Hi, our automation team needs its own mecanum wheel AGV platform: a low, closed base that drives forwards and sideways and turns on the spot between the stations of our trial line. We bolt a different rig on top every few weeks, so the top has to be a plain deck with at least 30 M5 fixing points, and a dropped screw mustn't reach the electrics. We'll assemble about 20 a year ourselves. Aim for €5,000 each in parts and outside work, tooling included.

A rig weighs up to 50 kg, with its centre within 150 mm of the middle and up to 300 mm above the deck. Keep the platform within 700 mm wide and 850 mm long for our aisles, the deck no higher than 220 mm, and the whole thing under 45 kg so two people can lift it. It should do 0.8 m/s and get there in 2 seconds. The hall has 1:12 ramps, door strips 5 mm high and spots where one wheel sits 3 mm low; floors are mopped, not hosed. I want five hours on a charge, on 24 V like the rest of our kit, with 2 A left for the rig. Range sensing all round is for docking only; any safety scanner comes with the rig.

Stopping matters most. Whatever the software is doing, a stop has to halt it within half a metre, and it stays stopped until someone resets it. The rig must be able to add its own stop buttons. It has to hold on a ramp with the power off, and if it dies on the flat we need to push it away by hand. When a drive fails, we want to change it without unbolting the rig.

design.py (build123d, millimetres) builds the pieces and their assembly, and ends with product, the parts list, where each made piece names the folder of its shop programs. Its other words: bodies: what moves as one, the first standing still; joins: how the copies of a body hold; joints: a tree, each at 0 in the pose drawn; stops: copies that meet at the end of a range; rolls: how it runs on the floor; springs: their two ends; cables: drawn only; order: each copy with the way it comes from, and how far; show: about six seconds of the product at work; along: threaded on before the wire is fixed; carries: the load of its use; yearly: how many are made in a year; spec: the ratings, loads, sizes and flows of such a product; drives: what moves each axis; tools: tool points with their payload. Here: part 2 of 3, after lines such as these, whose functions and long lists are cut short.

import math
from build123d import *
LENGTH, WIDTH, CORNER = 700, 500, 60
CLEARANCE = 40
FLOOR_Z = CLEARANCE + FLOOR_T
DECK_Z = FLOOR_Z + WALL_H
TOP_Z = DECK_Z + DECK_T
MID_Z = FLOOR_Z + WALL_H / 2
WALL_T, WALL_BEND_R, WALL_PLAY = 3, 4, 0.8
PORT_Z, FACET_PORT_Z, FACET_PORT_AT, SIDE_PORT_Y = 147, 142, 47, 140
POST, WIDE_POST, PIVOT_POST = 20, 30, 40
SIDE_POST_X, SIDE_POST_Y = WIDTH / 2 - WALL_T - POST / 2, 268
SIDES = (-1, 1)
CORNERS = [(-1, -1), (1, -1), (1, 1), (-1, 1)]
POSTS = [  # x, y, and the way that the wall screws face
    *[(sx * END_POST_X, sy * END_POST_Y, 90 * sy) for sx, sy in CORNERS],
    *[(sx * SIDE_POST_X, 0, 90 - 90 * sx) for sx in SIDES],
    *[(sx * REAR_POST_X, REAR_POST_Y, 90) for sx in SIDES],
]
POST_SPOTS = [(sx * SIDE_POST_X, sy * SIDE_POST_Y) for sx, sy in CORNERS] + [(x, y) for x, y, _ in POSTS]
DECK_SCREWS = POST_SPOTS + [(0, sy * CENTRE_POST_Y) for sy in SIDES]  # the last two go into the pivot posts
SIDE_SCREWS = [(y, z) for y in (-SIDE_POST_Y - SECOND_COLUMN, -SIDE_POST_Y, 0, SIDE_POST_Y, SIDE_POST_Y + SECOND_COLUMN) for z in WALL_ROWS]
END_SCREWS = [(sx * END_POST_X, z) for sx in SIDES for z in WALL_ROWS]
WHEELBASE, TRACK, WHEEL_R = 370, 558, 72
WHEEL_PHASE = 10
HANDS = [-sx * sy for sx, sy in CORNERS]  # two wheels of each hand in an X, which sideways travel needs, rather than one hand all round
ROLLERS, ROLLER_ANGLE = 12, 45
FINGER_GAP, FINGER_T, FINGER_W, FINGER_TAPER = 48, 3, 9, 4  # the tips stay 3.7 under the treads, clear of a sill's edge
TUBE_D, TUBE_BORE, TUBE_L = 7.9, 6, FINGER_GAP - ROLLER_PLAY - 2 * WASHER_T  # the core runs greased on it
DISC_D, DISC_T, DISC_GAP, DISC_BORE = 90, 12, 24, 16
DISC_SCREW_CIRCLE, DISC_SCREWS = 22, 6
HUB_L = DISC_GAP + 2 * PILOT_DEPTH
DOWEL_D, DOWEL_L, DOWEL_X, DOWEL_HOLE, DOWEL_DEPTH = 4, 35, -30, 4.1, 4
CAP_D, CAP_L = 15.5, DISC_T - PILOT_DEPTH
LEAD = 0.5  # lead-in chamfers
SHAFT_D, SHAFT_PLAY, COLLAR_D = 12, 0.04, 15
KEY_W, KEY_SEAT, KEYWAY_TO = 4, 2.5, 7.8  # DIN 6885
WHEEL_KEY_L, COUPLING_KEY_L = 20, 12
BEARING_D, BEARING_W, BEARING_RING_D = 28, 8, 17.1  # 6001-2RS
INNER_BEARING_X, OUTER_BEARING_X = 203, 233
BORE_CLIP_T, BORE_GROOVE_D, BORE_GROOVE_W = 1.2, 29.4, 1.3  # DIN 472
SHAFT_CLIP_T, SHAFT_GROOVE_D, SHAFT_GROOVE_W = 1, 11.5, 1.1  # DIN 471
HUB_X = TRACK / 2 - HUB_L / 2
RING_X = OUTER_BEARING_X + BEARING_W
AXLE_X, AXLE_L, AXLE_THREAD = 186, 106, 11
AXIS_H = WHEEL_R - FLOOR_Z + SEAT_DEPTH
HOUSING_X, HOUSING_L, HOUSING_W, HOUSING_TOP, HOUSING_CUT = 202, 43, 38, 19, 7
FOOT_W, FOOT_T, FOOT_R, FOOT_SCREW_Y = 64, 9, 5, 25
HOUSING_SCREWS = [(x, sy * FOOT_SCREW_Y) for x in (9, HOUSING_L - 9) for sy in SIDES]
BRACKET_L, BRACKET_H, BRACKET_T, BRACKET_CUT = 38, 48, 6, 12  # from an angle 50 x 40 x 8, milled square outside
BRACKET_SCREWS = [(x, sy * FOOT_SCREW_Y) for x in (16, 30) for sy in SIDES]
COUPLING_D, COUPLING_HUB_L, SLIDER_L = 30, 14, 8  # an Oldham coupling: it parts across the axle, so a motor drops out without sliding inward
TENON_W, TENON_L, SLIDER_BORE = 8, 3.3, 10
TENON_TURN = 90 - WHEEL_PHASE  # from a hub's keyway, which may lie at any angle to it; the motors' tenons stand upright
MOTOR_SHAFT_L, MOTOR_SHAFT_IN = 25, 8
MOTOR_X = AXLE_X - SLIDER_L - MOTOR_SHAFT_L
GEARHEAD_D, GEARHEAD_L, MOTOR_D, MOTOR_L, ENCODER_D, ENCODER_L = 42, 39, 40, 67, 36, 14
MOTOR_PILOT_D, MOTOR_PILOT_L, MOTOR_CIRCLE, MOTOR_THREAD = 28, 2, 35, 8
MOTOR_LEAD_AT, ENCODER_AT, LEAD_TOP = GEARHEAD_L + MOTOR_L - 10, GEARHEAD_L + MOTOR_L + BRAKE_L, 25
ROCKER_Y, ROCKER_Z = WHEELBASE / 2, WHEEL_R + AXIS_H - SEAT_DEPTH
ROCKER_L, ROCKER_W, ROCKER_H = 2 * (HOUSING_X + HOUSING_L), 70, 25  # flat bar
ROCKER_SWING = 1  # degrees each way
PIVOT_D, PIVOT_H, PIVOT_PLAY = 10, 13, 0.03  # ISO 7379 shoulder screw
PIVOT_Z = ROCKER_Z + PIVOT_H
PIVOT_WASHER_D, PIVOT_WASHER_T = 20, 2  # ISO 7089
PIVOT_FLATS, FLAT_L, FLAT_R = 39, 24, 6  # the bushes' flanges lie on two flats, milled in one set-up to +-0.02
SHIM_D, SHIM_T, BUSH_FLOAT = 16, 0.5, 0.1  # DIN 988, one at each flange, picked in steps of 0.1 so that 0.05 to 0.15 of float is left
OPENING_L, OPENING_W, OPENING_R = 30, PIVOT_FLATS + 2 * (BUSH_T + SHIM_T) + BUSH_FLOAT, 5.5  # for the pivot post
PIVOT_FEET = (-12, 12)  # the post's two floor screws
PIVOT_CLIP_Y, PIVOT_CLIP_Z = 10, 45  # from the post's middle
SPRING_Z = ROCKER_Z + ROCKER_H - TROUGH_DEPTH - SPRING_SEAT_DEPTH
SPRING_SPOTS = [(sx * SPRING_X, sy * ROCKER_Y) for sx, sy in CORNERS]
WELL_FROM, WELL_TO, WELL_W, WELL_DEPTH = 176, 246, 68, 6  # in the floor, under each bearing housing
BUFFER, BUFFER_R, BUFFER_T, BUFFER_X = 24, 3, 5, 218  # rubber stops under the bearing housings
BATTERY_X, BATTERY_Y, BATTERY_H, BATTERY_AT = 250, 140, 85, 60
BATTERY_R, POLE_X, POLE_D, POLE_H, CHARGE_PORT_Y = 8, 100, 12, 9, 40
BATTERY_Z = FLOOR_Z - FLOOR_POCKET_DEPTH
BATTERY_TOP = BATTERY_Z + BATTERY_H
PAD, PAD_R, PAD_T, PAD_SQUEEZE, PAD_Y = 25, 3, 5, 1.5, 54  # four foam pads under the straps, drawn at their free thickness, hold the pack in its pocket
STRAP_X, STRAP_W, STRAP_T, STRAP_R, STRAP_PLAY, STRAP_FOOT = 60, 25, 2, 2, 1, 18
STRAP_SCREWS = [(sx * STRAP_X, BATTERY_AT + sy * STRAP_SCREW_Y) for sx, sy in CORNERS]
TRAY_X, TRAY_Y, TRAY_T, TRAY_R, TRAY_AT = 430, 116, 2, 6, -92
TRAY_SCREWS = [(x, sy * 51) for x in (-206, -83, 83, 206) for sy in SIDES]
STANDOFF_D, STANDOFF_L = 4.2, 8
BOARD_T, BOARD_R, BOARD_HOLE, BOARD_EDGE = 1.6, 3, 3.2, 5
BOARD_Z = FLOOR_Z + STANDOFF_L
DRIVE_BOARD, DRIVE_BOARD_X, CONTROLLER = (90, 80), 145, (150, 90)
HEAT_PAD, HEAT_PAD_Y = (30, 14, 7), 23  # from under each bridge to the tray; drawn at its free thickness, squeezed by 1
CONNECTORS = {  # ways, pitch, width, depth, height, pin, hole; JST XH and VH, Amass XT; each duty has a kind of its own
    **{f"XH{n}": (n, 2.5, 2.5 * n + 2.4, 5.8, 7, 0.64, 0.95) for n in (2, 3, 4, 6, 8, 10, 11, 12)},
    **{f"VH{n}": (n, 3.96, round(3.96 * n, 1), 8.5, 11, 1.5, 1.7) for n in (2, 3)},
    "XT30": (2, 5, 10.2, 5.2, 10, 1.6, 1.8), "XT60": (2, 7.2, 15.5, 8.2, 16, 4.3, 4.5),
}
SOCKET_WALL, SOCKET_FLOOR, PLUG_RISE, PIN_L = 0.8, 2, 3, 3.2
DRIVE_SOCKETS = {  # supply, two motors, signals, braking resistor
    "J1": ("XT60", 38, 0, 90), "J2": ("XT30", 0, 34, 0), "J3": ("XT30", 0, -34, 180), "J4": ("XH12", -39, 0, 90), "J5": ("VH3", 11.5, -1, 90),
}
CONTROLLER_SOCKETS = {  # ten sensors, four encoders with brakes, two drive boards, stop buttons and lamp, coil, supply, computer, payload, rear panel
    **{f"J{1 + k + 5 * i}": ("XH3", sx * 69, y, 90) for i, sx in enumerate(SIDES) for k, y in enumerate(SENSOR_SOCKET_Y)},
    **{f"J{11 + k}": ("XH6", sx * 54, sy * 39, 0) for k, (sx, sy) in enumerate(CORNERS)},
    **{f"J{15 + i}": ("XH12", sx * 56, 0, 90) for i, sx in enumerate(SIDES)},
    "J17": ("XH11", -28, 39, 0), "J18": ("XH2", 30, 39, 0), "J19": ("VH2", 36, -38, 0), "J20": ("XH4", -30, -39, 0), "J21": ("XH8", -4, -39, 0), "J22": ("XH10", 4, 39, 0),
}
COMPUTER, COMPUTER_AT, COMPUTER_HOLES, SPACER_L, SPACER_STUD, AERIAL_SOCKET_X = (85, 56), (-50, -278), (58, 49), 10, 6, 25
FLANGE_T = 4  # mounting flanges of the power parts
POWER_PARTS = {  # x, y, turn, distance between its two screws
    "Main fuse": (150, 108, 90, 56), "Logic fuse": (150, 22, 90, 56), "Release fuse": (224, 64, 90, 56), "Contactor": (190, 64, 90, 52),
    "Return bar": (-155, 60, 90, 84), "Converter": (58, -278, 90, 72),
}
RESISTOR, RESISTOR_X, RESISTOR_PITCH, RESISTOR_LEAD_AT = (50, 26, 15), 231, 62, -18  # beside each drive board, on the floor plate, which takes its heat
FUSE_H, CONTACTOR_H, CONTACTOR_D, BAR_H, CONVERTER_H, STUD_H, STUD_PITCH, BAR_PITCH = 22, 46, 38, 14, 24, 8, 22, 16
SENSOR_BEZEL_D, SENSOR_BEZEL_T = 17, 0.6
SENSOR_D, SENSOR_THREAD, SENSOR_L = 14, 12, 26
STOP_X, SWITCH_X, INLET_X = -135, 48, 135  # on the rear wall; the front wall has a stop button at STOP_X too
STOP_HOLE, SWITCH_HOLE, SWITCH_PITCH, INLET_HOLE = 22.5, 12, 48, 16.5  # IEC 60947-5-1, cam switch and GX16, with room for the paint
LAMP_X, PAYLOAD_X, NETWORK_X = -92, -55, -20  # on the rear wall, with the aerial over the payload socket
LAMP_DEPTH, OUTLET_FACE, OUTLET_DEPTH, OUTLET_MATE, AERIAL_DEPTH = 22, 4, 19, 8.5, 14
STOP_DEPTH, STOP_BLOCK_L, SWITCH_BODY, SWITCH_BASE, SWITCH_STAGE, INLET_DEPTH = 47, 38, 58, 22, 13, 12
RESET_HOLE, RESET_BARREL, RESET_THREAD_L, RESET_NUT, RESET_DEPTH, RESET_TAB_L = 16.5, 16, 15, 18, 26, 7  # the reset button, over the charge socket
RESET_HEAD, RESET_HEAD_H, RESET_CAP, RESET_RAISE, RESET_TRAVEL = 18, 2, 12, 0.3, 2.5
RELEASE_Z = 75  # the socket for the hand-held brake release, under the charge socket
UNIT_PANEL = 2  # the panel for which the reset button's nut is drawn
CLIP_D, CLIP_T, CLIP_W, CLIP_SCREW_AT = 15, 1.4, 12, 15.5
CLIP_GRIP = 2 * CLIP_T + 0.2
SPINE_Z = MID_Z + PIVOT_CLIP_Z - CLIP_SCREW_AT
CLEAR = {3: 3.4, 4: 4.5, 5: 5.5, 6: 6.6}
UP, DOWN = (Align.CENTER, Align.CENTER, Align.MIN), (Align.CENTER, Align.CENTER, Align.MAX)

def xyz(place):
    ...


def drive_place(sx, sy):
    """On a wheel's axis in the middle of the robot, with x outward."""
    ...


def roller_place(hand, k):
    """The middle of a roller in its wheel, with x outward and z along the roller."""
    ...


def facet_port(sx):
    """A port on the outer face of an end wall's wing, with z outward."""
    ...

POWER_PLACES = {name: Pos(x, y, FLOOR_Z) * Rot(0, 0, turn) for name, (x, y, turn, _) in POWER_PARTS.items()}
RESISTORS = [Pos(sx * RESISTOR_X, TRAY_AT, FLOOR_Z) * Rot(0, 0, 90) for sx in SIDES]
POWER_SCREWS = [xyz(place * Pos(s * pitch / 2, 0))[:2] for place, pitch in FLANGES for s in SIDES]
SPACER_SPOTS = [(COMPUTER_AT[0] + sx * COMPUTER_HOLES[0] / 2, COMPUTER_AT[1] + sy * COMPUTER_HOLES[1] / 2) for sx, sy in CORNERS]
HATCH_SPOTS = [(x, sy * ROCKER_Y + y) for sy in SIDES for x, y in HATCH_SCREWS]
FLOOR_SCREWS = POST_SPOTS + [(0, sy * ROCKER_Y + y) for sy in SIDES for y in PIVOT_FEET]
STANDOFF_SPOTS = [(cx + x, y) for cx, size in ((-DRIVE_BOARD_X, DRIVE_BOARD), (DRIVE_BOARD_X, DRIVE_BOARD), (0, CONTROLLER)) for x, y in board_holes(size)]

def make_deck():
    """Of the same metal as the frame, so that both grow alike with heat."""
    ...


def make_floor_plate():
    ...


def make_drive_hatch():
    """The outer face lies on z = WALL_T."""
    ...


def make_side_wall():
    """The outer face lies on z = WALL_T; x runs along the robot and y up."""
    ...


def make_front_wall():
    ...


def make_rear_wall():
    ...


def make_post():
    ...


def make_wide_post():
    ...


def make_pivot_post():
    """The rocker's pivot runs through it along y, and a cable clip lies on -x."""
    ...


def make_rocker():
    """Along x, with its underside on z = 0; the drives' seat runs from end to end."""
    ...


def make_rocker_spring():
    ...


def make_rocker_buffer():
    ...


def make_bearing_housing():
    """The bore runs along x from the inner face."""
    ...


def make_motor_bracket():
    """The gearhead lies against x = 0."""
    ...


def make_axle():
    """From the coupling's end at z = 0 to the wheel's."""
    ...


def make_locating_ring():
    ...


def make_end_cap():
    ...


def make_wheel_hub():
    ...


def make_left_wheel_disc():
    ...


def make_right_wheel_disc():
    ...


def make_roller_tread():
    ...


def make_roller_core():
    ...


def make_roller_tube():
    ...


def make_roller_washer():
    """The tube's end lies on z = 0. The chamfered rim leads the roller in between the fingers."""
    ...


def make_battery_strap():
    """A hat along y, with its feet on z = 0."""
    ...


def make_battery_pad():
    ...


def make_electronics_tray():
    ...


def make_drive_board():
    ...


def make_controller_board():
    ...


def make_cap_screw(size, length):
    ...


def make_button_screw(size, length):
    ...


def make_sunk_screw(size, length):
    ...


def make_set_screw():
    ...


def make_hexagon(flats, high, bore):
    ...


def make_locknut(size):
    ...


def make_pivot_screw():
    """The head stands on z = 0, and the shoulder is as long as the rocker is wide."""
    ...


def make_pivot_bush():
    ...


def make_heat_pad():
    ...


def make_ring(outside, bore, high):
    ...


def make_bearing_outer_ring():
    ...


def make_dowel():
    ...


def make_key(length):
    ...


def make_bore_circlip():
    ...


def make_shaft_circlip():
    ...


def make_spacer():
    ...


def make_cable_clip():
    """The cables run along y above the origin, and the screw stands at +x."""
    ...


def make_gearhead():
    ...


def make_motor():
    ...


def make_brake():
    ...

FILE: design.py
def make_encoder():
    with BuildPart() as encoder:
        with Locations((0, 0, -ENCODER_AT)):
            Cylinder(ENCODER_D / 2, ENCODER_L, align=DOWN)
            fillet(encoder.edges().group_by(Axis.Z)[0], 2)
            Box(LEAD_TOP, 12, 4, align=(Align.MAX, Align.CENTER, Align.MAX))  # its side of the plug
    return encoder.part


def make_motor_shaft():
    with BuildPart() as shaft:
        with Locations((0, 0, MOTOR_SHAFT_L)):
            Cylinder((SHAFT_D - SHAFT_PLAY) / 2, MOTOR_SHAFT_L + MOTOR_SHAFT_IN, align=DOWN)
        chamfer(shaft.edges().group_by(Axis.Z)[-1], LEAD)
        with BuildSketch(Plane.YZ.offset(SHAFT_D / 2 - KEY_SEAT)):
            with Locations((0, MOTOR_SHAFT_L - COUPLING_HUB_L / 2)):
                SlotOverall(COUPLING_KEY_L, KEY_W, rotation=90)
        extrude(amount=KEY_W, mode=Mode.SUBTRACT)
    return shaft.part


def make_coupling_hub():
    """The body rises from z = 0, and the tenon hangs below it."""
    with BuildPart() as hub:
        Cylinder(COUPLING_D / 2, COUPLING_HUB_L, align=UP)
        chamfer(hub.edges().group_by(Axis.Z)[-1], LEAD)
        with BuildSketch():
            Rectangle(COUPLING_D, TENON_W - SHAFT_PLAY, rotation=TENON_TURN)
            Circle(COUPLING_D / 2, mode=Mode.INTERSECT)
        extrude(amount=-TENON_L)
        with Locations((0, 0, COUPLING_HUB_L)):
            CounterSinkHole(SHAFT_D / 2, SHAFT_D / 2 + LEAD, counter_sink_angle=90)
        Box(KEYWAY_TO, KEY_W, COUPLING_HUB_L, align=(Align.MIN, Align.CENTER, Align.MIN), mode=Mode.SUBTRACT)
        with Locations(Pos(0, 0, COUPLING_HUB_L / 2) * Rot(0, -90, 0)):
            Cylinder(4 / 2, COUPLING_D, align=UP, mode=Mode.SUBTRACT)
    return hub.part


def make_coupling_slider():
    """The axle's slot runs along y at z = 0, and the motor's along x in the other face."""
    with BuildPart() as slider:
        Cylinder(COUPLING_D / 2, SLIDER_L, align=DOWN)
        Hole(SLIDER_BORE / 2)
        Box(TENON_W, COUPLING_D, TENON_L + 0.1, align=DOWN, mode=Mode.SUBTRACT)
        with Locations((0, 0, -SLIDER_L)):
            Box(COUPLING_D, TENON_W, TENON_L + 0.1, align=UP, mode=Mode.SUBTRACT)
    return slider.part


def make_battery():
    with BuildPart() as pack:
        with BuildSketch():
            RectangleRounded(BATTERY_X, BATTERY_Y, BATTERY_R)
        extrude(amount=BATTERY_H)
        fillet(pack.edges().group_by(Axis.Z)[-1], 3)
        with Locations(*[(s * POLE_X, 0, BATTERY_H) for s in SIDES]):
            Cylinder(POLE_D / 2, POLE_H, align=UP)
        with Locations((POLE_X, CHARGE_PORT_Y, BATTERY_H)):
            Box(POLE_D, 16, POLE_H, align=UP)  # fused charge port
    return pack.part


def mounting_flange(pitch, width):
    with BuildSketch() as flange:
        RectangleRounded(pitch + 12, width, 3)
        with GridLocations(pitch, 0, 2, 1):
            Circle(CLEAR[4] / 2, mode=Mode.SUBTRACT)
    return flange.sketch


def make_fuse_holder():
    flange = mounting_flange(POWER_PARTS["Main fuse"][3], 22)
    with BuildPart() as holder:
        extrude(flange, FLANGE_T)
        Box(42, 20, FUSE_H, align=UP)
        fillet(holder.edges().group_by(Axis.Z)[-1], 2)
        with GridLocations(STUD_PITCH, 0, 2, 1):
            Cylinder(4, FUSE_H + STUD_H, align=UP)
    return holder.part


def make_contactor():
    flange = mounting_flange(POWER_PARTS["Contactor"][3], CONTACTOR_D + 2)
    with BuildPart() as contactor:
        extrude(flange, FLANGE_T)
        Cylinder(CONTACTOR_D / 2, CONTACTOR_H, align=UP)
        fillet(contactor.edges().group_by(Axis.Z)[-1], 2)
        with GridLocations(STUD_PITCH, 0, 2, 1):
            Cylinder(5, CONTACTOR_H + STUD_H, align=UP)
        with Locations((0, 13)):
            Box(9, 6, CONTACTOR_H + STUD_H, align=UP)  # the coil's plug
    return contactor.part


def make_return_bar():
    flange = mounting_flange(POWER_PARTS["Return bar"][3], 20)
    with BuildPart() as bar:
        extrude(flange, FLANGE_T)
        Box(70, 16, BAR_H, align=UP)
        with GridLocations(BAR_PITCH, 0, 4, 1):
            Cylinder(4, BAR_H + STUD_H, align=UP)
    return bar.part


def make_converter():
    flange = mounting_flange(POWER_PARTS["Converter"][3], 60)
    with BuildPart() as converter:
        extrude(flange, FLANGE_T)
        Box(58, 60, CONVERTER_H, align=UP)
        with Locations((0, 0, CONVERTER_H)):
            with GridLocations(7, 0, 7, 1):
                Box(4, 60, 6, align=DOWN, mode=Mode.SUBTRACT)  # cooling ribs
            with GridLocations(0, 48, 1, 2):
                Box(30, 12, 2 * STUD_H)  # input and output terminals
    return converter.part


def make_braking_resistor():
    flange = mounting_flange(RESISTOR_PITCH, RESISTOR[1])
    with BuildPart() as resistor:
        extrude(flange, FLANGE_T)
        Box(*RESISTOR, align=UP)
        with Locations((0, 0, RESISTOR[2])):
            with GridLocations(0, 6, 1, 4):
                Box(RESISTOR[0], 2, 2, align=DOWN, mode=Mode.SUBTRACT)  # cooling ribs
            with Locations((RESISTOR_LEAD_AT, 0)):
                Cylinder(4, 4)  # the lead's grommet
    return resistor.part


def make_computer():
    with BuildPart() as computer:
        with BuildSketch():
            with Locations((-10, 0)):
                RectangleRounded(*COMPUTER, BOARD_R)
            with GridLocations(*COMPUTER_HOLES, 2, 2):
                Circle(1.35, mode=Mode.SUBTRACT)
        extrude(amount=BOARD_T)
        with Locations((0, 0, BOARD_T)):
            with Locations((-44, 0)), GridLocations(0, 18, 1, 3):
                Box(19, 14, 15, align=UP)  # network and USB sockets
            with Locations((0, COMPUTER_HOLES[1] / 2)):
                Box(50, 5, STUD_H, align=UP)  # header for supply and serial link
            with GridLocations(3, 0, 7, 1):
                Box(1.2, 20, 9, align=UP)  # heat sink
            Box(20, 20, 3, align=UP)
            with Locations((AERIAL_SOCKET_X, 0)):
                Cylinder(1.5, 3, align=UP)  # aerial socket
    return computer.part


def make_sensor():
    with BuildPart() as sensor:
        Cylinder(SENSOR_BEZEL_D / 2, SENSOR_BEZEL_T, align=UP)
        chamfer(sensor.edges().group_by(Axis.Z)[-1], 0.3)
        Cylinder(SENSOR_D / 2, SENSOR_THREAD, align=DOWN)
        Cylinder(SENSOR_D / 2 - 0.7, SENSOR_L - 4, align=DOWN)
        Cylinder(3, SENSOR_L, align=DOWN)
    return sensor.part


def make_socket(kind):
    ways, pitch, width, depth, high, pin, _ = CONNECTORS[kind]
    with BuildPart() as socket:
        Box(width, depth, high, align=UP)
        with Locations((0, 0, SOCKET_FLOOR)):
            Box(width - 2 * SOCKET_WALL, depth - 2 * SOCKET_WALL, high, align=UP, mode=Mode.SUBTRACT)
            Box(1.5, depth, high, align=(Align.CENTER, Align.MIN, Align.MIN), mode=Mode.SUBTRACT)  # key slot
        with GridLocations(pitch, 0, ways, 1):
            Cylinder(pin / 2, PIN_L, align=DOWN)
    return socket.part


def make_plug(kind):
    _, _, width, depth, high, _, _ = CONNECTORS[kind]
    with BuildPart() as plug:
        with Locations((0, 0, SOCKET_FLOOR)):
            Box(width - 2 * SOCKET_WALL, depth - 2 * SOCKET_WALL, high - SOCKET_FLOOR, align=UP)
            Box(1.3, depth / 2, high - SOCKET_FLOOR, align=(Align.CENTER, Align.MIN, Align.MIN))  # key
        with Locations((0, 0, high)):
            Box(width, depth, PLUG_RISE, align=UP)
    return plug.part


def make_stop_body():
    with BuildPart() as body:
        Cylinder(14.75, 11, align=UP)
        fillet(body.edges().group_by(Axis.Z)[-1], 1.2)
        Cylinder(11, 13, align=DOWN)
        with Locations((0, 0, 11)):
            Hole(9.1, 6)
    return body.part


def make_stop_head():
    with BuildPart() as head:
        with Locations((0, 0, 20)):
            Cylinder(20, 19, align=UP)
            fillet(head.edges().group_by(Axis.Z)[-1], 9.5)
            fillet(head.edges().group_by(Axis.Z)[0], 1.5)
            Cylinder(9, 10, align=DOWN)
    return head.part


def make_stop_contacts():
    with BuildPart() as contacts:
        with Locations((0, 0, -13)):
            Box(29.5, 29.5, 6, align=DOWN)
            fillet(contacts.edges().filter_by(Axis.Z), 2)
            with GridLocations(10, 0, 2, 1):
                Box(9.7, STOP_BLOCK_L, STOP_DEPTH - 13, align=DOWN)
    return contacts.part


def make_switch_plate():
    with BuildPart() as plate:
        with BuildSketch():
            RectangleRounded(64, 64, 3)
        extrude(amount=6)
        fillet(plate.edges().group_by(Axis.Z)[-1], 1)
        with Locations((0, 0, 6)):
            CounterBoreHole(4.1, 19.5, 1.5)
            with GridLocations(SWITCH_PITCH, SWITCH_PITCH, 2, 2):
                CounterBoreHole(2.2, 4.1, 2.5)
    return plate.part


def make_switch_body():
    with BuildPart() as body:
        with BuildSketch():
            RectangleRounded(SWITCH_BODY, SWITCH_BODY, 4)
        extrude(amount=-SWITCH_BASE - 2 * SWITCH_STAGE)
        with Locations(*[(sx * SWITCH_BODY / 2, sy * SWITCH_BODY / 4, -SWITCH_BASE - k * SWITCH_STAGE) for sx, sy in CORNERS for k in (0.5, 1.5)]):
            Box(4, 11, 10, mode=Mode.SUBTRACT)  # terminals
        Hole(4.05, 6.5)
        with GridLocations(SWITCH_PITCH, SWITCH_PITCH, 2, 2):
            Hole(2, 12)
    return body.part


def make_switch_knob():
    with BuildPart() as knob:
        with BuildSketch(Plane.XY.offset(9)):
            SlotOverall(44, 10, rotation=90)
        extrude(amount=23, taper=3)
        fillet(knob.edges().group_by(Axis.Z)[-1], 1)
        with Locations((0, 0, 4.6)):
            Cylinder(19, 4.6, align=UP)
            Cylinder(4, 14, align=DOWN)
    return knob.part


def make_reset_body():
    with BuildPart() as body:
        Cylinder(RESET_HEAD / 2, RESET_HEAD_H, align=UP)
        chamfer(body.edges().sort_by(Axis.Z)[-1], 0.8)
        Cylinder(RESET_BARREL / 2, RESET_THREAD_L, align=DOWN)
        Cylinder(RESET_BARREL / 2 - 1, RESET_DEPTH, align=DOWN)  # switch block
        with Locations((0, 0, -RESET_DEPTH)), GridLocations(4, 0, 3, 1):
            Box(0.5, 2.8, RESET_TAB_L, align=DOWN)
            with Locations(Pos(0, 0, 2 - RESET_TAB_L) * Rot(0, 90, 0)):
                Cylinder(0.6, 1, mode=Mode.SUBTRACT)
        with Locations((0, 0, RESET_HEAD_H - 2.6 - RESET_TRAVEL)):
            Cylinder(RESET_CAP / 2 + 0.1, 9, align=UP, mode=Mode.SUBTRACT)
    return body.part


def make_reset_cap():
    with BuildPart() as cap:
        with Locations((0, 0, RESET_HEAD_H - 2.5)):
            Cylinder(RESET_CAP / 2, 2.5 + RESET_RAISE, align=UP)
        fillet(cap.edges().sort_by(Axis.Z)[-1], 0.25)
    return cap.part


def make_reset_nut():
    with BuildPart() as nut:
        with BuildSketch(Plane.XY.offset(-UNIT_PANEL)):
            RegularPolygon(RESET_NUT / 2, 6, major_radius=False)
            Circle(RESET_BARREL / 2 + 0.04, mode=Mode.SUBTRACT)
        extrude(amount=-3)
    return nut.part


def make_inlet():
    with BuildPart() as inlet:
        Cylinder(8, 11.5, align=UP)
        Cylinder(9.5, 2.5, align=DOWN)
        Cylinder(8, 7.5, align=DOWN)
        with Locations((0, 0, 1)):
            Cylinder(6.6, 11, align=UP, mode=Mode.SUBTRACT)
            with Locations((0, 6.6)):
                Box(2.2, 1.2, 11, align=UP, mode=Mode.SUBTRACT)  # key slot
        with Locations((0, 0, -INLET_DEPTH)), PolarLocations(3.8, 3, 150):
            Cylinder(1, INLET_DEPTH + 9.5, align=UP)
    return inlet.part


def make_outlet(ways):
    """An M12 panel socket with female contacts."""
    with BuildPart() as outlet:
        Cylinder(10, OUTLET_FACE, align=UP)
        chamfer(outlet.edges().group_by(Axis.Z)[-1], 0.4)
        Cylinder(8, OUTLET_DEPTH - 4, align=DOWN)
        Cylinder(4, OUTLET_DEPTH, align=DOWN)
        with Locations((0, 0, OUTLET_FACE)):
            Hole(6, OUTLET_MATE + 0.5)
        with Locations((0, 0, OUTLET_FACE - 0.5)):
            Cylinder(4.2, OUTLET_MATE, align=DOWN)
            with PolarLocations(2.75, ways):
                Hole(0.45, 6)
    return outlet.part


def make_loop_plug():
    with BuildPart() as plug:
        Cylinder(7.5, 24, align=UP)
        fillet(plug.edges().group_by(Axis.Z)[-1], 2)
        Cylinder(6, OUTLET_MATE, align=DOWN)
        Cylinder(4.35, OUTLET_MATE, align=DOWN, mode=Mode.SUBTRACT)
    return plug.part


def make_status_lamp():
    with BuildPart() as lamp:
        Cylinder(6, 1.8, align=UP)
        chamfer(lamp.edges().group_by(Axis.Z)[-1], 0.6)
        Cylinder(3.25, 3.1, align=UP)
        fillet(lamp.edges().group_by(Axis.Z)[-1], 1.2)
        Cylinder(5, LAMP_DEPTH, align=DOWN)
    return lamp.part


def make_aerial():
    with BuildPart() as aerial:
        Cylinder(20, 14, align=UP)
        fillet(aerial.edges().group_by(Axis.Z)[-1], 8)
        Cylinder(6, AERIAL_DEPTH, align=DOWN)
    return aerial.part


# ================================================================ places
FLIP = Rot(180, 0, 0)
DRIVES = [drive_place(sx, sy) for sx, sy in CORNERS]
MOUNTS = [drive * FLIP for drive in DRIVES]  # housings and brackets hang under the rockers
AXLE_PLACES = [Pos(0, sy * ROCKER_Y) * Rot(0, 0, 90 - 90 * sy) for sy in SIDES]  # front and rear, with y toward the robot's end
PIVOTS = [axle * Pos(0, 0, PIVOT_Z) * Rot(-90, 0, 0) for axle in AXLE_PLACES]
PIVOT_SIDES = [pivot * side for pivot in PIVOTS for side in (FLIP, Location())]


def on_axle(x, turn=WHEEL_PHASE):
    """The four places x from the robot's middle, with z outward along the axle."""
    return [drive * Pos(x, 0, 0) * Rot(0, 90, 0) * Rot(0, 0, turn) for drive in DRIVES]


WHEELS = on_axle(TRACK / 2)
WHEEL_FACES = [[wheel * side * Pos(0, 0, DISC_GAP / 2) for side in (FLIP, Location())] for wheel in WHEELS]
ROLLER_PLACES = [wheel * roller_place(hand, k) for wheel, hand in zip(WHEELS, HANDS) for k in range(ROLLERS)]
MOTORS = [place * Rot(0, 0, 90 * sx * sy) for place, (sx, sy) in zip(on_axle(MOTOR_X, 0), CORNERS)]  # their leads face the middle
COUPLING_HUBS = on_axle(AXLE_X) + [place * FLIP for place in on_axle(AXLE_X - SLIDER_L, TENON_TURN)]
IN_KEYWAY = Pos(SHAFT_D / 2 - KEY_SEAT, 0, 0) * Rot(0, 90, 0)
BEARINGS = on_axle(OUTER_BEARING_X) + on_axle(INNER_BEARING_X)
POST_PLACES = [Pos(x, y, MID_Z) * Rot(0, 0, turn) for x, y, turn in POSTS]
WIDE_POST_PLACES = [Plane((sx * SIDE_POST_X, sy * SIDE_POST_Y, MID_Z), x_dir=(sx, 0, 0), z_dir=(0, 0, sx * sy)).location for sx, sy in CORNERS]
SIDE_WALLS = [Plane((sx * (WIDTH / 2 - WALL_T), 0, MID_Z), x_dir=(0, sx, 0), z_dir=(sx, 0, 0)).location for sx in SIDES]
END_WALLS = [Pos(0, sy * LENGTH / 2, MID_Z) * Rot(0, 0, 90 + 90 * sy) for sy in SIDES]
END_FACES = [wall * Plane.XZ.location for wall in END_WALLS]
PORTS = [  # two in each side wall, then three in the front wall and three in the rear wall
    *[wall * Pos(s * SIDE_PORT_Y, PORT_Z - MID_Z, WALL_T) for wall in SIDE_WALLS for s in SIDES],
    *[port for wall, face in zip(END_WALLS, END_FACES) for port in (wall * facet_port(-1), face * Pos(0, PORT_Z - MID_Z), wall * facet_port(1))],
]
STOP, SWITCH, INLET, LAMP, PAYLOAD, NETWORK = (END_FACES[1] * Pos(-x, 0) for x in (STOP_X, SWITCH_X, INLET_X, LAMP_X, PAYLOAD_X, NETWORK_X))
AERIAL, RESET, RELEASE = PAYLOAD * Pos(0, PORT_Z - MID_Z), INLET * Pos(0, PORT_Z - MID_Z), INLET * Pos(0, RELEASE_Z - MID_Z)
STOPS = [STOP, END_FACES[0] * Pos(STOP_X, 0)]  # rear, front
BEHIND = Pos(0, 0, -WALL_T)
DRIVE_BOARDS = [Pos(sx * DRIVE_BOARD_X, TRAY_AT, BOARD_Z) * Rot(0, 0, 90 - 90 * sx) for sx in SIDES]
CONTROLLER_PLACE = Pos(0, TRAY_AT, BOARD_Z)
BOARDS = {"Drive board-1": (DRIVE_BOARDS[0], DRIVE_SOCKETS), "Drive board-2": (DRIVE_BOARDS[1], DRIVE_SOCKETS), "Controller board-1": (CONTROLLER_PLACE, CONTROLLER_SOCKETS)}
SOCKETS = {kind: [(board, place * Pos(x, y, BOARD_T) * Rot(0, 0, turn)) for board, (place, sockets) in BOARDS.items() for own, x, y, turn in sockets.values() if own == kind] for kind in CONNECTORS}
CLIP_POSTS = [(sx * SIDE_POST_X, y, -sx) for sx in SIDES for y in (-SIDE_POST_Y, 0, SIDE_POST_Y)]  # x, y, the side that the clip is on
CLIPS = [Plane((x + side * POST / 2, y, MID_Z + CLIP_SCREW_AT), x_dir=(0, 0, -1), z_dir=(side, 0, 0)).location for x, y, side in CLIP_POSTS]
CLIPS += [axle * Plane((-POST / 2, PIVOT_CLIP_Y, SPINE_Z), x_dir=(0, 0, 1), z_dir=(-1, 0, 0)).location for axle in AXLE_PLACES]


def copies(piece, places):
    return [place * piece for place in places]


if __name__ == "__main__":
    assembly = Compound(children=[
        Pos(0, 0, CLEARANCE) * make_floor_plate(),  # Floor plate-1
        Pos(0, 0, DECK_Z) * make_deck(),  # Deck-1
        *copies(make_side_wall(), SIDE_WALLS),  # Side wall
        END_WALLS[0] * make_front_wall(),  # Front wall-1
        END_WALLS[1] * make_rear_wall(),  # Rear wall-1
        *copies(make_post(), POST_PLACES),  # Post
        *copies(make_wide_post(), WIDE_POST_PLACES),  # Wide post
        *copies(make_pivot_post(), [axle * Pos(0, 0, MID_Z) for axle in AXLE_PLACES]),  # Pivot post
        *copies(make_pivot_bush(), [side * Pos(0, 0, PIVOT_FLATS / 2) for side in PIVOT_SIDES]),  # Pivot bush
        *copies(make_ring(SHIM_D, PIVOT_D, SHIM_T), [side * Pos(0, 0, OPENING_W / 2 - SHIM_T) for side in PIVOT_SIDES]),  # Pivot shim
        *copies(make_rocker(), [axle * Pos(0, 0, ROCKER_Z) for axle in AXLE_PLACES]),  # Rocker
        *copies(make_ring(PIVOT_WASHER_D, PIVOT_D + 0.5, PIVOT_WASHER_T), [pivot * Pos(0, 0, ROCKER_W / 2) for pivot in PIVOTS]),  # Pivot washer
        *copies(make_pivot_screw(), [pivot * Pos(0, 0, ROCKER_W / 2 + PIVOT_WASHER_T) for pivot in PIVOTS]),  # Pivot screw
        *copies(make_locknut(8), [pivot * FLIP * Pos(0, 0, ROCKER_W / 2) for pivot in PIVOTS]),  # Pivot nut
        *copies(make_rocker_spring(), [Pos(x, y, SPRING_Z) for x, y in SPRING_SPOTS]),  # Rocker spring
        *copies(make_rocker_buffer(), [Pos(sx * BUFFER_X, sy * ROCKER_Y, FLOOR_Z - WELL_DEPTH) for sx, sy in CORNERS]),  # Rocker buffer
        *copies(make_drive_hatch(), [axle * Pos(0, 0, CLEARANCE) * FLIP for axle in AXLE_PLACES]),  # Drive hatch
        *copies(make_sunk_screw(3, 10), [Pos(x, y, CLEARANCE - WALL_T) * FLIP for x, y in HATCH_SPOTS]),  # Hatch screw
        *copies(make_sunk_screw(6, 40), [Pos(x, y, TOP_Z) for x, y in DECK_SCREWS]),  # Deck screw
        *copies(make_sunk_screw(6, 30), [Pos(x, y, CLEARANCE) * FLIP for x, y in FLOOR_SCREWS]),  # Floor screw
        *copies(make_sunk_screw(3, 8), [wall * Pos(x, y, WALL_T) for wall in SIDE_WALLS for x, y in SIDE_SCREWS]),  # Wall screw
        *copies(make_sunk_screw(3, 8), [face * Pos(x, y) for face in END_FACES for x, y in END_SCREWS]),  # Wall screw
        *copies(make_bearing_housing(), [mount * Pos(HOUSING_X, 0, 0) for mount in MOUNTS]),  # Bearing housing
        *copies(make_cap_screw(5, 16), [mount * Pos(HOUSING_X + x, y, FOOT_T - AXIS_H) for mount in MOUNTS for x, y in HOUSING_SCREWS]),  # Housing screw
        *copies(make_bearing_outer_ring(), BEARINGS),  # Bearing outer ring
        *copies(make_ring(BEARING_RING_D, SHAFT_D, BEARING_W), BEARINGS),  # Bearing inner ring
        *copies(make_bore_circlip(), on_axle(OUTER_BEARING_X - BORE_CLIP_T, 90) + on_axle(RING_X, 90)),  # Bore circlip
        *copies(make_shaft_circlip(), on_axle(INNER_BEARING_X - SHAFT_CLIP_T)),  # Shaft circlip
        *copies(make_axle(), on_axle(AXLE_X)),  # Axle
        *copies(make_key(COUPLING_KEY_L), [hub * Pos(0, 0, COUPLING_HUB_L / 2) * IN_KEYWAY for hub in COUPLING_HUBS]),  # Coupling key
        *copies(make_coupling_hub(), COUPLING_HUBS),  # Coupling hub
        *copies(make_set_screw(), [hub * Pos(0, 0, COUPLING_HUB_L / 2) * Rot(0, -90, 0) * Pos(0, 0, (SHAFT_D - SHAFT_PLAY) / 2 + 8) for hub in COUPLING_HUBS]),  # Set screw

        *copies(make_coupling_slider(), on_axle(AXLE_X, 0)),  # Coupling slider
        *copies(make_motor_bracket(), [mount * Pos(MOTOR_X, 0, 0) for mount in MOUNTS]),  # Motor bracket
        *copies(make_cap_screw(5, 12), [mount * Pos(MOTOR_X + x, y, BRACKET_T - AXIS_H) for mount in MOUNTS for x, y in BRACKET_SCREWS]),  # Bracket screw
        *copies(make_gearhead(), MOTORS),  # Gearhead
        *copies(make_motor(), MOTORS),  # Motor
        *copies(make_brake(), MOTORS),  # Brake
        *copies(make_encoder(), MOTORS),  # Encoder
        *copies(make_motor_shaft(), on_axle(MOTOR_X, TENON_TURN)),  # Gearhead shaft
        *copies(make_cap_screw(4, 12), [motor * Rot(0, 0, 45 + 90 * k) * Pos(MOTOR_CIRCLE / 2, 0, BRACKET_T) for motor in MOTORS for k in range(4)]),  # Motor screw
        *copies(make_locating_ring(), on_axle(RING_X)),  # Locating ring
        *copies(make_key(WHEEL_KEY_L), [wheel * IN_KEYWAY for wheel in WHEELS]),  # Wheel key
        *copies(make_wheel_hub(), WHEELS),  # Wheel hub
        *copies(make_dowel(), [wheel * Pos(DOWEL_X, 0, -DOWEL_L / 2) for wheel in WHEELS]),  # Dowel
        *copies(make_left_wheel_disc(), [face for faces, hand in zip(WHEEL_FACES, HANDS) if hand < 0 for face in faces]),  # Left wheel disc
        *copies(make_right_wheel_disc(), [face for faces, hand in zip(WHEEL_FACES, HANDS) if hand > 0 for face in faces]),  # Right wheel disc
        *copies(make_cap_screw(3, 16), [face * Rot(0, 0, (k + 0.5) * 360 / DISC_SCREWS) * Pos(DISC_SCREW_CIRCLE / 2, 0, DISC_T) for faces in WHEEL_FACES for face in faces for k in range(DISC_SCREWS)]),  # Disc screw
        *copies(make_end_cap(), on_axle(HUB_X + HUB_L)),  # End cap
        *copies(make_sunk_screw(5, 20), on_axle(HUB_X + HUB_L + CAP_L)),  # End screw
        *copies(make_roller_tread(), ROLLER_PLACES),  # Roller tread
        *copies(make_roller_core(), ROLLER_PLACES),  # Roller core
        *copies(make_roller_tube(), ROLLER_PLACES),  # Roller tube
        *copies(make_roller_washer(), [roller * side * Pos(0, 0, TUBE_L / 2) for side in (Location(), FLIP) for roller in ROLLER_PLACES]),  # Roller washer
        *copies(make_cap_screw(4, 60), [roller * Pos(0, 0, FINGER_GAP / 2 + FINGER_T) for roller in ROLLER_PLACES]),  # Roller screw
        *copies(make_locknut(4), [roller * FLIP * Pos(0, 0, FINGER_GAP / 2 + FINGER_T) for roller in ROLLER_PLACES]),  # Roller nut
        Pos(0, BATTERY_AT, BATTERY_Z) * make_battery(),  # Battery-1
        *copies(make_battery_pad(), [Pos(sx * STRAP_X, BATTERY_AT + sy * PAD_Y, BATTERY_TOP) for sx, sy in CORNERS]),  # Battery pad
        *copies(make_battery_strap(), [Pos(s * STRAP_X, BATTERY_AT, FLOOR_Z) for s in SIDES]),  # Battery strap
        *copies(make_button_screw(5, 10), [Pos(x, y, FLOOR_Z + STRAP_T) for x, y in STRAP_SCREWS]),  # Strap screw
        Pos(0, TRAY_AT, FLOOR_Z) * make_electronics_tray(),  # Electronics tray-1
        *copies(make_button_screw(4, 10), [Pos(x, y + TRAY_AT, FLOOR_Z + TRAY_T) for x, y in TRAY_SCREWS]),  # Tray screw
        *copies(make_ring(STANDOFF_D, 3, STANDOFF_L), [Pos(x, y + TRAY_AT, FLOOR_Z) for x, y in STANDOFF_SPOTS]),  # Standoff
        *copies(make_heat_pad(), [Pos(sx * DRIVE_BOARD_X, TRAY_AT + sy * HEAT_PAD_Y, FLOOR_Z + TRAY_T) for sx, sy in CORNERS]),  # Heat pad
        *copies(make_drive_board(), DRIVE_BOARDS),  # Drive board
        CONTROLLER_PLACE * make_controller_board(),  # Controller board-1
        *copies(make_button_screw(3, 6), [Pos(x, y + TRAY_AT, BOARD_Z + BOARD_T) for x, y in STANDOFF_SPOTS]),  # Board screw
        *copies(make_socket("XH2"), [place for _, place in SOCKETS["XH2"]]),  # XH2 socket
        *copies(make_socket("XH3"), [place for _, place in SOCKETS["XH3"]]),  # XH3 socket
        *copies(make_socket("XH4"), [place for _, place in SOCKETS["XH4"]]),  # XH4 socket
        *copies(make_socket("XH6"), [place for _, place in SOCKETS["XH6"]]),  # XH6 socket
        *copies(make_socket("XH11"), [place for _, place in SOCKETS["XH11"]]),  # XH11 socket
        *copies(make_socket("XH8"), [place for _, place in SOCKETS["XH8"]]),  # XH8 socket
        *copies(make_socket("XH10"), [place for _, place in SOCKETS["XH10"]]),  # XH10 socket
        *copies(make_socket("XH12"), [place for _, place in SOCKETS["XH12"]]),  # XH12 socket
        *copies(make_socket("VH2"), [place for _, place in SOCKETS["VH2"]]),  # VH2 socket
        *copies(make_socket("VH3"), [place for _, place in SOCKETS["VH3"]]),  # VH3 socket
        *copies(make_socket("XT30"), [place for _, place in SOCKETS["XT30"]]),  # XT30 socket
        *copies(make_socket("XT60"), [place for _, place in SOCKETS["XT60"]]),  # XT60 socket
        *copies(make_plug("XH2"), [place for _, place in SOCKETS["XH2"]]),  # XH2 plug
        *copies(make_plug("XH3"), [place for _, place in SOCKETS["XH3"]]),  # XH3 plug
        *copies(make_plug("XH4"), [place for _, place in SOCKETS["XH4"]]),  # XH4 plug
        *copies(make_plug("XH6"), [place for _, place in SOCKETS["XH6"]]),  # XH6 plug
        *copies(make_plug("XH11"), [place for _, place in SOCKETS["XH11"]]),  # XH11 plug
        *copies(make_plug("XH8"), [place for _, place in SOCKETS["XH8"]]),  # XH8 plug
        *copies(make_plug("XH10"), [place for _, place in SOCKETS["XH10"]]),  # XH10 plug
        *copies(make_plug("XH12"), [place for _, place in SOCKETS["XH12"]]),  # XH12 plug
        *copies(make_plug("VH2"), [place for _, place in SOCKETS["VH2"]]),  # VH2 plug
        *copies(make_plug("VH3"), [place for _, place in SOCKETS["VH3"]]),  # VH3 plug
        *copies(make_plug("XT30"), [place for _, place in SOCKETS["XT30"]]),  # XT30 plug
        *copies(make_plug("XT60"), [place for _, place in SOCKETS["XT60"]]),  # XT60 plug
        POWER_PLACES["Main fuse"] * make_fuse_holder(),  # Main fuse-1
        POWER_PLACES["Logic fuse"] * make_fuse_holder(),  # Logic fuse-1
        POWER_PLACES["Release fuse"] * make_fuse_holder(),  # Release fuse-1
        POWER_PLACES["Contactor"] * make_contactor(),  # Contactor-1
        POWER_PLACES["Return bar"] * make_return_bar(),  # Return bar-1
        POWER_PLACES["Converter"] * make_converter(),  # Converter-1
        *copies(make_braking_resistor(), RESISTORS),  # Braking resistor
        *copies(make_cap_screw(4, 12), [Pos(x, y, FLOOR_Z + FLANGE_T) for x, y in POWER_SCREWS]),  # Flange screw
        *copies(make_spacer(), [Pos(x, y, FLOOR_Z) for x, y in SPACER_SPOTS]),  # Spacer
        Pos(*COMPUTER_AT, FLOOR_Z + SPACER_L) * make_computer(),  # Computer-1
        *copies(make_cap_screw(2.5, 6), [Pos(x, y, FLOOR_Z + SPACER_L + BOARD_T) for x, y in SPACER_SPOTS]),  # Computer screw
        *copies(make_sensor(), PORTS),  # Range sensor
        *copies(make_hexagon(17, 2.5, SENSOR_D), [port * BEHIND * FLIP for port in PORTS]),  # Sensor nut
        *copies(make_stop_body(), STOPS),  # Stop button body
        *copies(make_stop_head(), STOPS),  # Stop button head
        *copies(make_hexagon(27, 6, 22), [stop * BEHIND * FLIP for stop in STOPS]),  # Stop button nut
        *copies(make_stop_contacts(), STOPS),  # Stop button contacts
        SWITCH * make_switch_plate(),  # Main switch plate-1
        SWITCH * BEHIND * make_switch_body(),  # Main switch body-1
        SWITCH * make_switch_knob(),  # Main switch knob-1
        *copies(make_button_screw(4, 16), [SWITCH * Pos(sx * SWITCH_PITCH / 2, sy * SWITCH_PITCH / 2, 3.5) for sx, sy in CORNERS]),  # Switch screw
        RESET * make_reset_body(),  # Reset button body-1
        RESET * make_reset_cap(),  # Reset button cap-1
        RESET * Pos(0, 0, UNIT_PANEL - WALL_T) * make_reset_nut(),  # Reset button nut-1
        RELEASE * make_outlet(5),  # Release socket-1
        RELEASE * Pos(0, 0, OUTLET_FACE) * make_loop_plug(),  # Release loop plug-1
        INLET * BEHIND * make_inlet(),  # Charge socket-1
        INLET * make_hexagon(18, 2, 16),  # Charge socket nut-1
        PAYLOAD * make_outlet(8),  # Payload socket-1
        NETWORK * make_outlet(4),  # Network socket-1
        *copies(make_hexagon(19, 3, 16), [place * BEHIND * FLIP for place in (PAYLOAD, NETWORK, RELEASE)]),  # Socket nut
        PAYLOAD * Pos(0, 0, OUTLET_FACE) * make_loop_plug(),  # Stop loop plug-1
        LAMP * make_status_lamp(),  # Status lamp-1
        LAMP * BEHIND * FLIP * make_hexagon(13, 2, 10),  # Lamp nut-1
        AERIAL * make_aerial(),  # Aerial-1
        AERIAL * BEHIND * FLIP * make_hexagon(17, 3, 12),  # Aerial nut-1
        *copies(make_cable_clip(), CLIPS),  # Cable clip
        *copies(make_button_screw(5, 10), [clip * Pos(CLIP_SCREW_AT, 0, CLIP_GRIP) for clip in CLIPS]),  # Clip screw
    ])


# ================================================================ product
def named(piece, first, count=1):
    return [f"{piece}-{first + k}" for k in range(count)]


def way(place, direction=(0, 0, 1)):
    return [round(v, 6) for v in (place * Pos(*direction)).position - place.position]


def put(names, direction=None, travel=None):
    step = {"put": [names] if isinstance(names, str) else names}
    return step | {"from": list(direction), "travel": travel} if direction else step


def made(name, material, finish):
    return {name: {"folder": name.lower().replace(" ", "_"), "material": material, "finish": finish}}


def bought(what, material, finish, grams, *threads, **more):
    return {"bought": what, "material": material, "finish": finish, "grams": grams, **({"threads": list(threads)} if threads else {}), **more}


def thread(male, size, pitch, start, end):
    return {"male": male, "d": size, "pitch": pitch, "from": list(start), "to": list(end)}


PLATE, SHEET, BRIGHT, WALL_PAINT, WHEEL_PAINT = "aluminium 6061-T6", "aluminium 5052-H32", "aluminium", "#c9cbc7 paint", "#d6d6d6 paint"
GEAR_MOTOR = "planetary gear motor 42 mm, 24 V 60 W, 24:1, 125 rpm, 3 N m rated, 8 N m peak, with spring-applied brake set to 0.27 N m, 24 V 5 W, 500-line encoder and plugs"
STOP_BUTTON = "mushroom stop button for a 22.3 hole and a 3 mm panel, latching, two opening contacts, 24 V 3 A"
MAIN_SWITCH = "battery isolator switch 32 A 48 V DC, on-off, four-hole panel mount"
RESET_BUTTON = "panel push button 16 mm, momentary, flush, 3 A"
CHARGE_SOCKET = "charging socket, GX16 pattern for a 3 mm panel, 3 pins (plus, minus, drive inhibit), 7 A"
STATUS_LAMP = "panel indicator lamp 10 mm, LED, 24 V DC, green"
PUCK_AERIAL = "puck aerial 2.4 and 5 GHz for a metal panel, 40 across, M12 stud, with coaxial lead"
CONNECTOR_NAMES = {kind: f"JST XH connector, {spec[0]} ways, 3 A" for kind, spec in CONNECTORS.items()} | {
    "VH2": "JST VH connector, 2 ways, 10 A", "VH3": "JST VH connector, 3 ways, 10 A",
    "XT30": "Amass XT30 connector, 2 poles, 15 A", "XT60": "Amass XT60 connector, 2 poles, 30 A"}
OUTLET_THREADS = thread(True, 16, 1.5, (0, 0, 4 - OUTLET_DEPTH), (0, 0, 0)), thread(False, 12, 1, (0, 0, OUTLET_FACE - OUTLET_MATE - 0.5), (0, 0, OUTLET_FACE))
PIECES = {
    **made("Deck", PLATE, "white paint"), **made("Floor plate", PLATE, WALL_PAINT), **made("Drive hatch", SHEET, WALL_PAINT),
    **made("Side wall", SHEET, WALL_PAINT), **made("Front wall", SHEET, WALL_PAINT), **made("Rear wall", SHEET, WALL_PAINT),
    **made("Post", PLATE, BRIGHT), **made("Wide post", PLATE, BRIGHT), **made("Pivot post", PLATE, BRIGHT),
    **made("Rocker", PLATE, BRIGHT), **made("Rocker spring", "spring steel", "blackened spring steel"), **made("Rocker buffer", "rubber NR", "black rubber"),
    **made("Bearing housing", PLATE, BRIGHT), **made("Motor bracket", PLATE, BRIGHT), **made("Roller washer", "stainless steel 303", "stainless steel"),
    **made("Axle", "alloy steel 42CrMo4", "blackened steel"), **made("Locating ring", "stainless steel 303", "stainless steel"), **made("End cap", PLATE, WHEEL_PAINT),
    **made("Wheel hub", PLATE, BRIGHT), **made("Left wheel disc", PLATE, WHEEL_PAINT), **made("Right wheel disc", PLATE, WHEEL_PAINT),
    **made("Roller tread", "TPU", "#dcdcda plastic"), **made("Roller core", "PA6", "#e6e6e2 plastic"), **made("Roller tube", "free-cutting steel 11SMnPb30", "nickel"),
    **made("Battery strap", SHEET, BRIGHT), **made("Battery pad", "foam", "black rubber"), **made("Electronics tray", SHEET, BRIGHT),
    **made("Drive board", "FR4", "green plastic"), **made("Controller board", "FR4", "green plastic"),
    **{name: {"bought": f"{size} with locking patch", "finish": "stainless steel"} for name, size in {  # DIN 267-28
        "Deck screw": "ISO10642 M6x40", "Floor screw": "ISO10642 M6x30", "Wall screw": "ISO10642 M3x8", "Hatch screw": "ISO10642 M3x10",
        "Housing screw": "ISO4762 M5x16", "Bracket screw": "ISO4762 M5x12", "Motor screw": "ISO4762 M4x12",
        "Disc screw": "ISO4762 M3x16", "End screw": "ISO10642 M5x20",
        "Strap screw": "ISO7380 M5x10", "Tray screw": "ISO7380 M4x10", "Board screw": "ISO7380 M3x6", "Clip screw": "ISO7380 M5x10",
        "Flange screw": "ISO4762 M4x12", "Computer screw": "ISO4762 M2.5x6", "Switch screw": "ISO7380 M4x16"}.items()},
    "Set screw": {"bought": "ISO4026 M4x8 with locking patch"}, "Roller screw": {"bought": "ISO4762 M4x60", "finish": "stainless steel"}, "Roller nut": {"bought": "ISO10511 M4"},
    "Dowel": {"bought": "ISO2338 4x35"}, "Standoff": {"bought": "STANDOFF M3x8"}, "Pivot washer": {"bought": "ISO7089 M10"}, "Pivot nut": {"bought": "ISO7040 M8"},
    "Bearing outer ring": {"bought": "BEARING 6001"}, "Bearing inner ring": {"bought": "BEARING 6001"},
    "Bore circlip": bought("bore circlip DIN 472 28 x 1.2, groove 29.4 x 1.3", "spring steel", "blackened spring steel", 1.8, flexible=True),
    "Shaft circlip": bought("shaft circlip DIN 471 12 x 1, groove 11.5 x 1.1", "spring steel", "blackened spring steel", 0.5, flexible=True),
    "Coupling key": bought("parallel key DIN6885 A 4 x 4 x 12, steel C45", "steel C45", "bright steel", 1.4),
    "Wheel key": bought("parallel key DIN6885 A 4 x 4 x 20, steel C45", "steel C45", "bright steel", 2.4),
    "Pivot screw": bought("shoulder screw 10 x 70, M8, ISO 7379, 12.9", "alloy steel 12.9", "blackened steel", 57, thread(True, 8, 1.25, (0, 0, -ROCKER_W), (0, 0, -ROCKER_W - 13))),
    "Pivot bush": bought("flanged composite bush 10 x 12 x 12, flange 18", "mild steel strip with sintered bronze and PTFE lining", "tin-plated steel", 4.2),
    "Pivot shim": bought("shim ring 10 x 16 x 0.5, steel, DIN 988", "steel strip, cold rolled", "steel", 0.5),
    "Heat pad": bought("thermal gap pad 30 x 14 x 7, 6 W/m K, insulating, self-adhesive", "silicone", "grey rubber", 9),
    "Coupling hub": bought("Oldham coupling hub, 30 across and 36 long as a pair, bore 12 with keyway", "aluminium", "aluminium", 24,
                           thread(False, 4, 0.7, (-SHAFT_D / 2, 0, COUPLING_HUB_L / 2), (-COUPLING_D / 2, 0, COUPLING_HUB_L / 2))),
    "Coupling slider": bought("Oldham coupling centre disc, 30 across, 15 N m", "acetal (POM)", "black plastic", 5),
    "Gearhead": bought(GEAR_MOTOR, "steel", "steel", 300, *[thread(False, 4, 0.7, xyz(spot), xyz(spot * Pos(0, 0, -MOTOR_THREAD))) for spot in PolarLocations(MOTOR_CIRCLE / 2, 4, 45)]),
    "Motor": bought(GEAR_MOTOR, "steel", "black paint", 460), "Encoder": bought(GEAR_MOTOR, "pa6", "dark grey plastic", 20),
    "Brake": bought(GEAR_MOTOR, "steel", "steel", 120), "Gearhead shaft": bought(GEAR_MOTOR, "steel C45", "steel", 30),
    "Battery": bought("LiFePO4 battery pack 25.6 V 20 Ah, 40 A, with protection board, thermistor and a fused charge port on the same minus that gives no current back", "ABS", "blue plastic", 4500),
    "Main fuse": bought("fuse holder with MIDI fuse 30 A 32 V", "pa6", "black plastic", 45),
    "Logic fuse": bought("fuse holder with fuse 5 A 32 V", "pa6", "black plastic", 45),
    "Release fuse": bought("fuse holder with fuse 2 A 32 V", "pa6", "black plastic", 45),
    "Braking resistor": bought("aluminium-cased braking resistor 4.7 ohms, 50 W on a metal plate, with lead", "aluminium", "aluminium", 55),
    "Contactor": bought("DC contactor 50 A, coil 24 V 3 W", "pa6", "dark grey plastic", 130),
    "Return bar": bought("bus bar 100 A with four M5 terminals", "brass", "brass", 70),
    "Converter": bought("DC-DC converter 24 V to 5 V 5 A", "aluminium", "aluminium", 140),
    "Computer": bought("single-board computer 85 x 56 with radio and aerial socket, 5 V 3 A", "FR4", "green plastic", 55),
    "Spacer": bought("male-female hexagon standoff M2.5 x 10 + 6, 5 across flats, brass", "brass", "brass", 1.8,
                     thread(True, 2.5, 0.45, (0, 0, 0), (0, 0, -SPACER_STUD)), thread(False, 2.5, 0.45, (0, 0, SPACER_L), (0, 0, SPACER_L - SPACER_STUD))),
    "Range sensor": bought("ultrasonic range sensor M14 x 1, flush, 5 V 15 mA, with lead", "PBT", "black plastic", 12, thread(True, SENSOR_D, 1, (0, 0, 0), (0, 0, -SENSOR_THREAD))),
    "Sensor nut": bought("thin panel nut M14x1, hexagon 17, 2.5 thick, brass", "brass", "nickel", 2.3, thread(False, SENSOR_D, 1, (0, 0, 0), (0, 0, 2.5))),
    "Stop button body": bought(STOP_BUTTON, "pa6", "yellow plastic", 14, thread(True, 22, 1.5, (0, 0, -13), (0, 0, -0.5))),
    "Stop button head": bought(STOP_BUTTON, "pa6", "red plastic", 14),
    "Stop button nut": bought(STOP_BUTTON, "pa6", "grey plastic", 4, thread(False, 22, 1.5, (0, 0, 0), (0, 0, 6))),
    "Stop button contacts": bought(STOP_BUTTON, "pa6", "grey plastic", 28),
    "Main switch plate": bought(MAIN_SWITCH, "abs", "grey plastic", 20), "Main switch knob": bought(MAIN_SWITCH, "pa6", "black plastic", 16),
    "Main switch body": bought(MAIN_SWITCH, "pa6", "black plastic", 165, *[thread(False, 4, 0.7, xyz(spot), xyz(spot * Pos(0, 0, -12))) for spot in GridLocations(SWITCH_PITCH, SWITCH_PITCH, 2, 2)]),
    "Reset button body": bought(RESET_BUTTON, "stainless steel 304", "stainless steel", 13.7, thread(True, RESET_BARREL, 1, (0, 0, 0), (0, 0, -RESET_THREAD_L))),
    "Reset button cap": bought(RESET_BUTTON, "stainless steel 304", "stainless steel", 2.3),
    "Reset button nut": bought(RESET_BUTTON, "nickel brass", "nickel", 2.4, thread(False, RESET_BARREL, 1, (0, 0, -UNIT_PANEL), (0, 0, -UNIT_PANEL - 3))),
    "Release socket": bought("circular connector M12 B, 5 pins, panel, front mount, 30 V, 4 A", "brass, nickel plated", "nickel", 21, *OUTLET_THREADS),
    "Release loop plug": bought("bridging plug M12 B, 5 pins, 1-2 joined", "pa6", "black plastic", 12, thread(True, 12, 1, (0, 0, -OUTLET_MATE), (0, 0, 0))),
    "Charge socket": bought(CHARGE_SOCKET, "zinc alloy, nickel plated", "nickel", 12, thread(True, 16, 1, (0, 0, 0), (0, 0, 11.5))),
    "Charge socket nut": bought(CHARGE_SOCKET, "brass, nickel plated", "nickel", 1.4, thread(False, 16, 1, (0, 0, 0), (0, 0, 2))),
    "Payload socket": bought("circular connector M12 A, 8 pins, panel, front mount, 30 V, 2 A", "brass, nickel plated", "nickel", 21, *OUTLET_THREADS),
    "Network socket": bought("circular connector M12 D, 4 pins, panel, front mount, with patch lead", "brass, nickel plated", "nickel", 21, *OUTLET_THREADS),
    "Socket nut": bought("thin panel nut M16x1.5, hexagon 19, 3 thick, brass", "brass", "nickel", 2.8, thread(False, 16, 1.5, (0, 0, 0), (0, 0, 3))),
    "Stop loop plug": bought("bridging plug M12 A, 8 pins, 1-2 and 3-4 joined", "pa6", "yellow plastic", 12, thread(True, 12, 1, (0, 0, -OUTLET_MATE), (0, 0, 0))),
    "Status lamp": bought(STATUS_LAMP, "pc", "green plastic", 8, thread(True, 10, 0.75, (0, 0, 0), (0, 0, 2 - LAMP_DEPTH))),
    "Lamp nut": bought(STATUS_LAMP, "brass, nickel plated", "nickel", 1.2, thread(False, 10, 0.75, (0, 0, 0), (0, 0, 2))),
    "Aerial": bought(PUCK_AERIAL, "abs", "black plastic", 35, thread(True, 12, 1, (0, 0, 0), (0, 0, -AERIAL_DEPTH))),
    "Aerial nut": bought(PUCK_AERIAL, "brass, nickel plated", "nickel", 3, thread(False, 12, 1, (0, 0, 0), (0, 0, 3))),
    "Cable clip": bought("nylon P-clip 15 mm, 12 wide, M5, black", "pa6", "black plastic", 1.6, flexible=True),
    **{f"{kind} {part}": bought(f"{name}, {part}", "pa6 with tinned brass contacts", "yellow plastic" if "XT" in kind else "white plastic", 3 if kind == "XT60" else 1) for kind, name in CONNECTOR_NAMES.items() for part in ("socket", "plug")},
}

ALL_ROLLERS = len(ROLLER_PLACES)
ABOVE, BELOW = (0, 0, 1), (0, 0, -1)
REAR, FRONT = (0, 1, 0), (0, -1, 0)
ROCKERS = {-1: "front rocker", 1: "rear rocker"}
BODIES, JOINTS, ROCKER_ORDER, DRIVE_ORDER, WHEEL_ORDER = {"frame": ["Floor plate-1"]}, [], [], [], []
JOINS = [[buffer, "Floor plate-1", "glue"] for buffer in named("Rocker buffer", 1, 4)]
for i, (sy, rocker) in enumerate(ROCKERS.items()):
    n, bushes, shims, out, inward = i + 1, named("Pivot bush", 2 * i + 1, 2), named("Pivot shim", 2 * i + 1, 2), (0, sy, 0), (0, -sy, 0)
    BODIES[rocker] = [*[f"{piece}-{n}" for piece in ("Rocker", "Pivot screw", "Pivot washer", "Pivot nut")], *shims]
    JOINTS.append({"name": rocker, "type": "hinge", "on": "frame", "moves": rocker, "at": xyz(PIVOTS[i]), "axis": list(REAR), "range": [-ROCKER_SWING, ROCKER_SWING], "holds_by": "load"})
    JOINS += [[bush, f"Pivot post-{n}", "press"] for bush in bushes]
    ROCKER_ORDER += [
        {"group": f"pivot post {n}", "steps": [put(f"Pivot post-{n}"), put(bushes[0], inward, 14), put(bushes[1], out, 14)]},
        {"group": rocker, "steps": [put(f"Rocker-{n}"), put(f"@pivot post {n}", ABOVE, 80), put(shims, ABOVE, 80),
                                    put(f"Pivot washer-{n}", out, 6), put(f"Pivot screw-{n}", out, 90), put(f"Pivot nut-{n}", inward, 14)]},
        put(f"@{rocker}", ABOVE, 130), put(named("Floor screw", len(POST_SPOTS) + i * len(PIVOT_FEET) + 1, len(PIVOT_FEET)), BELOW, 34),
    ]
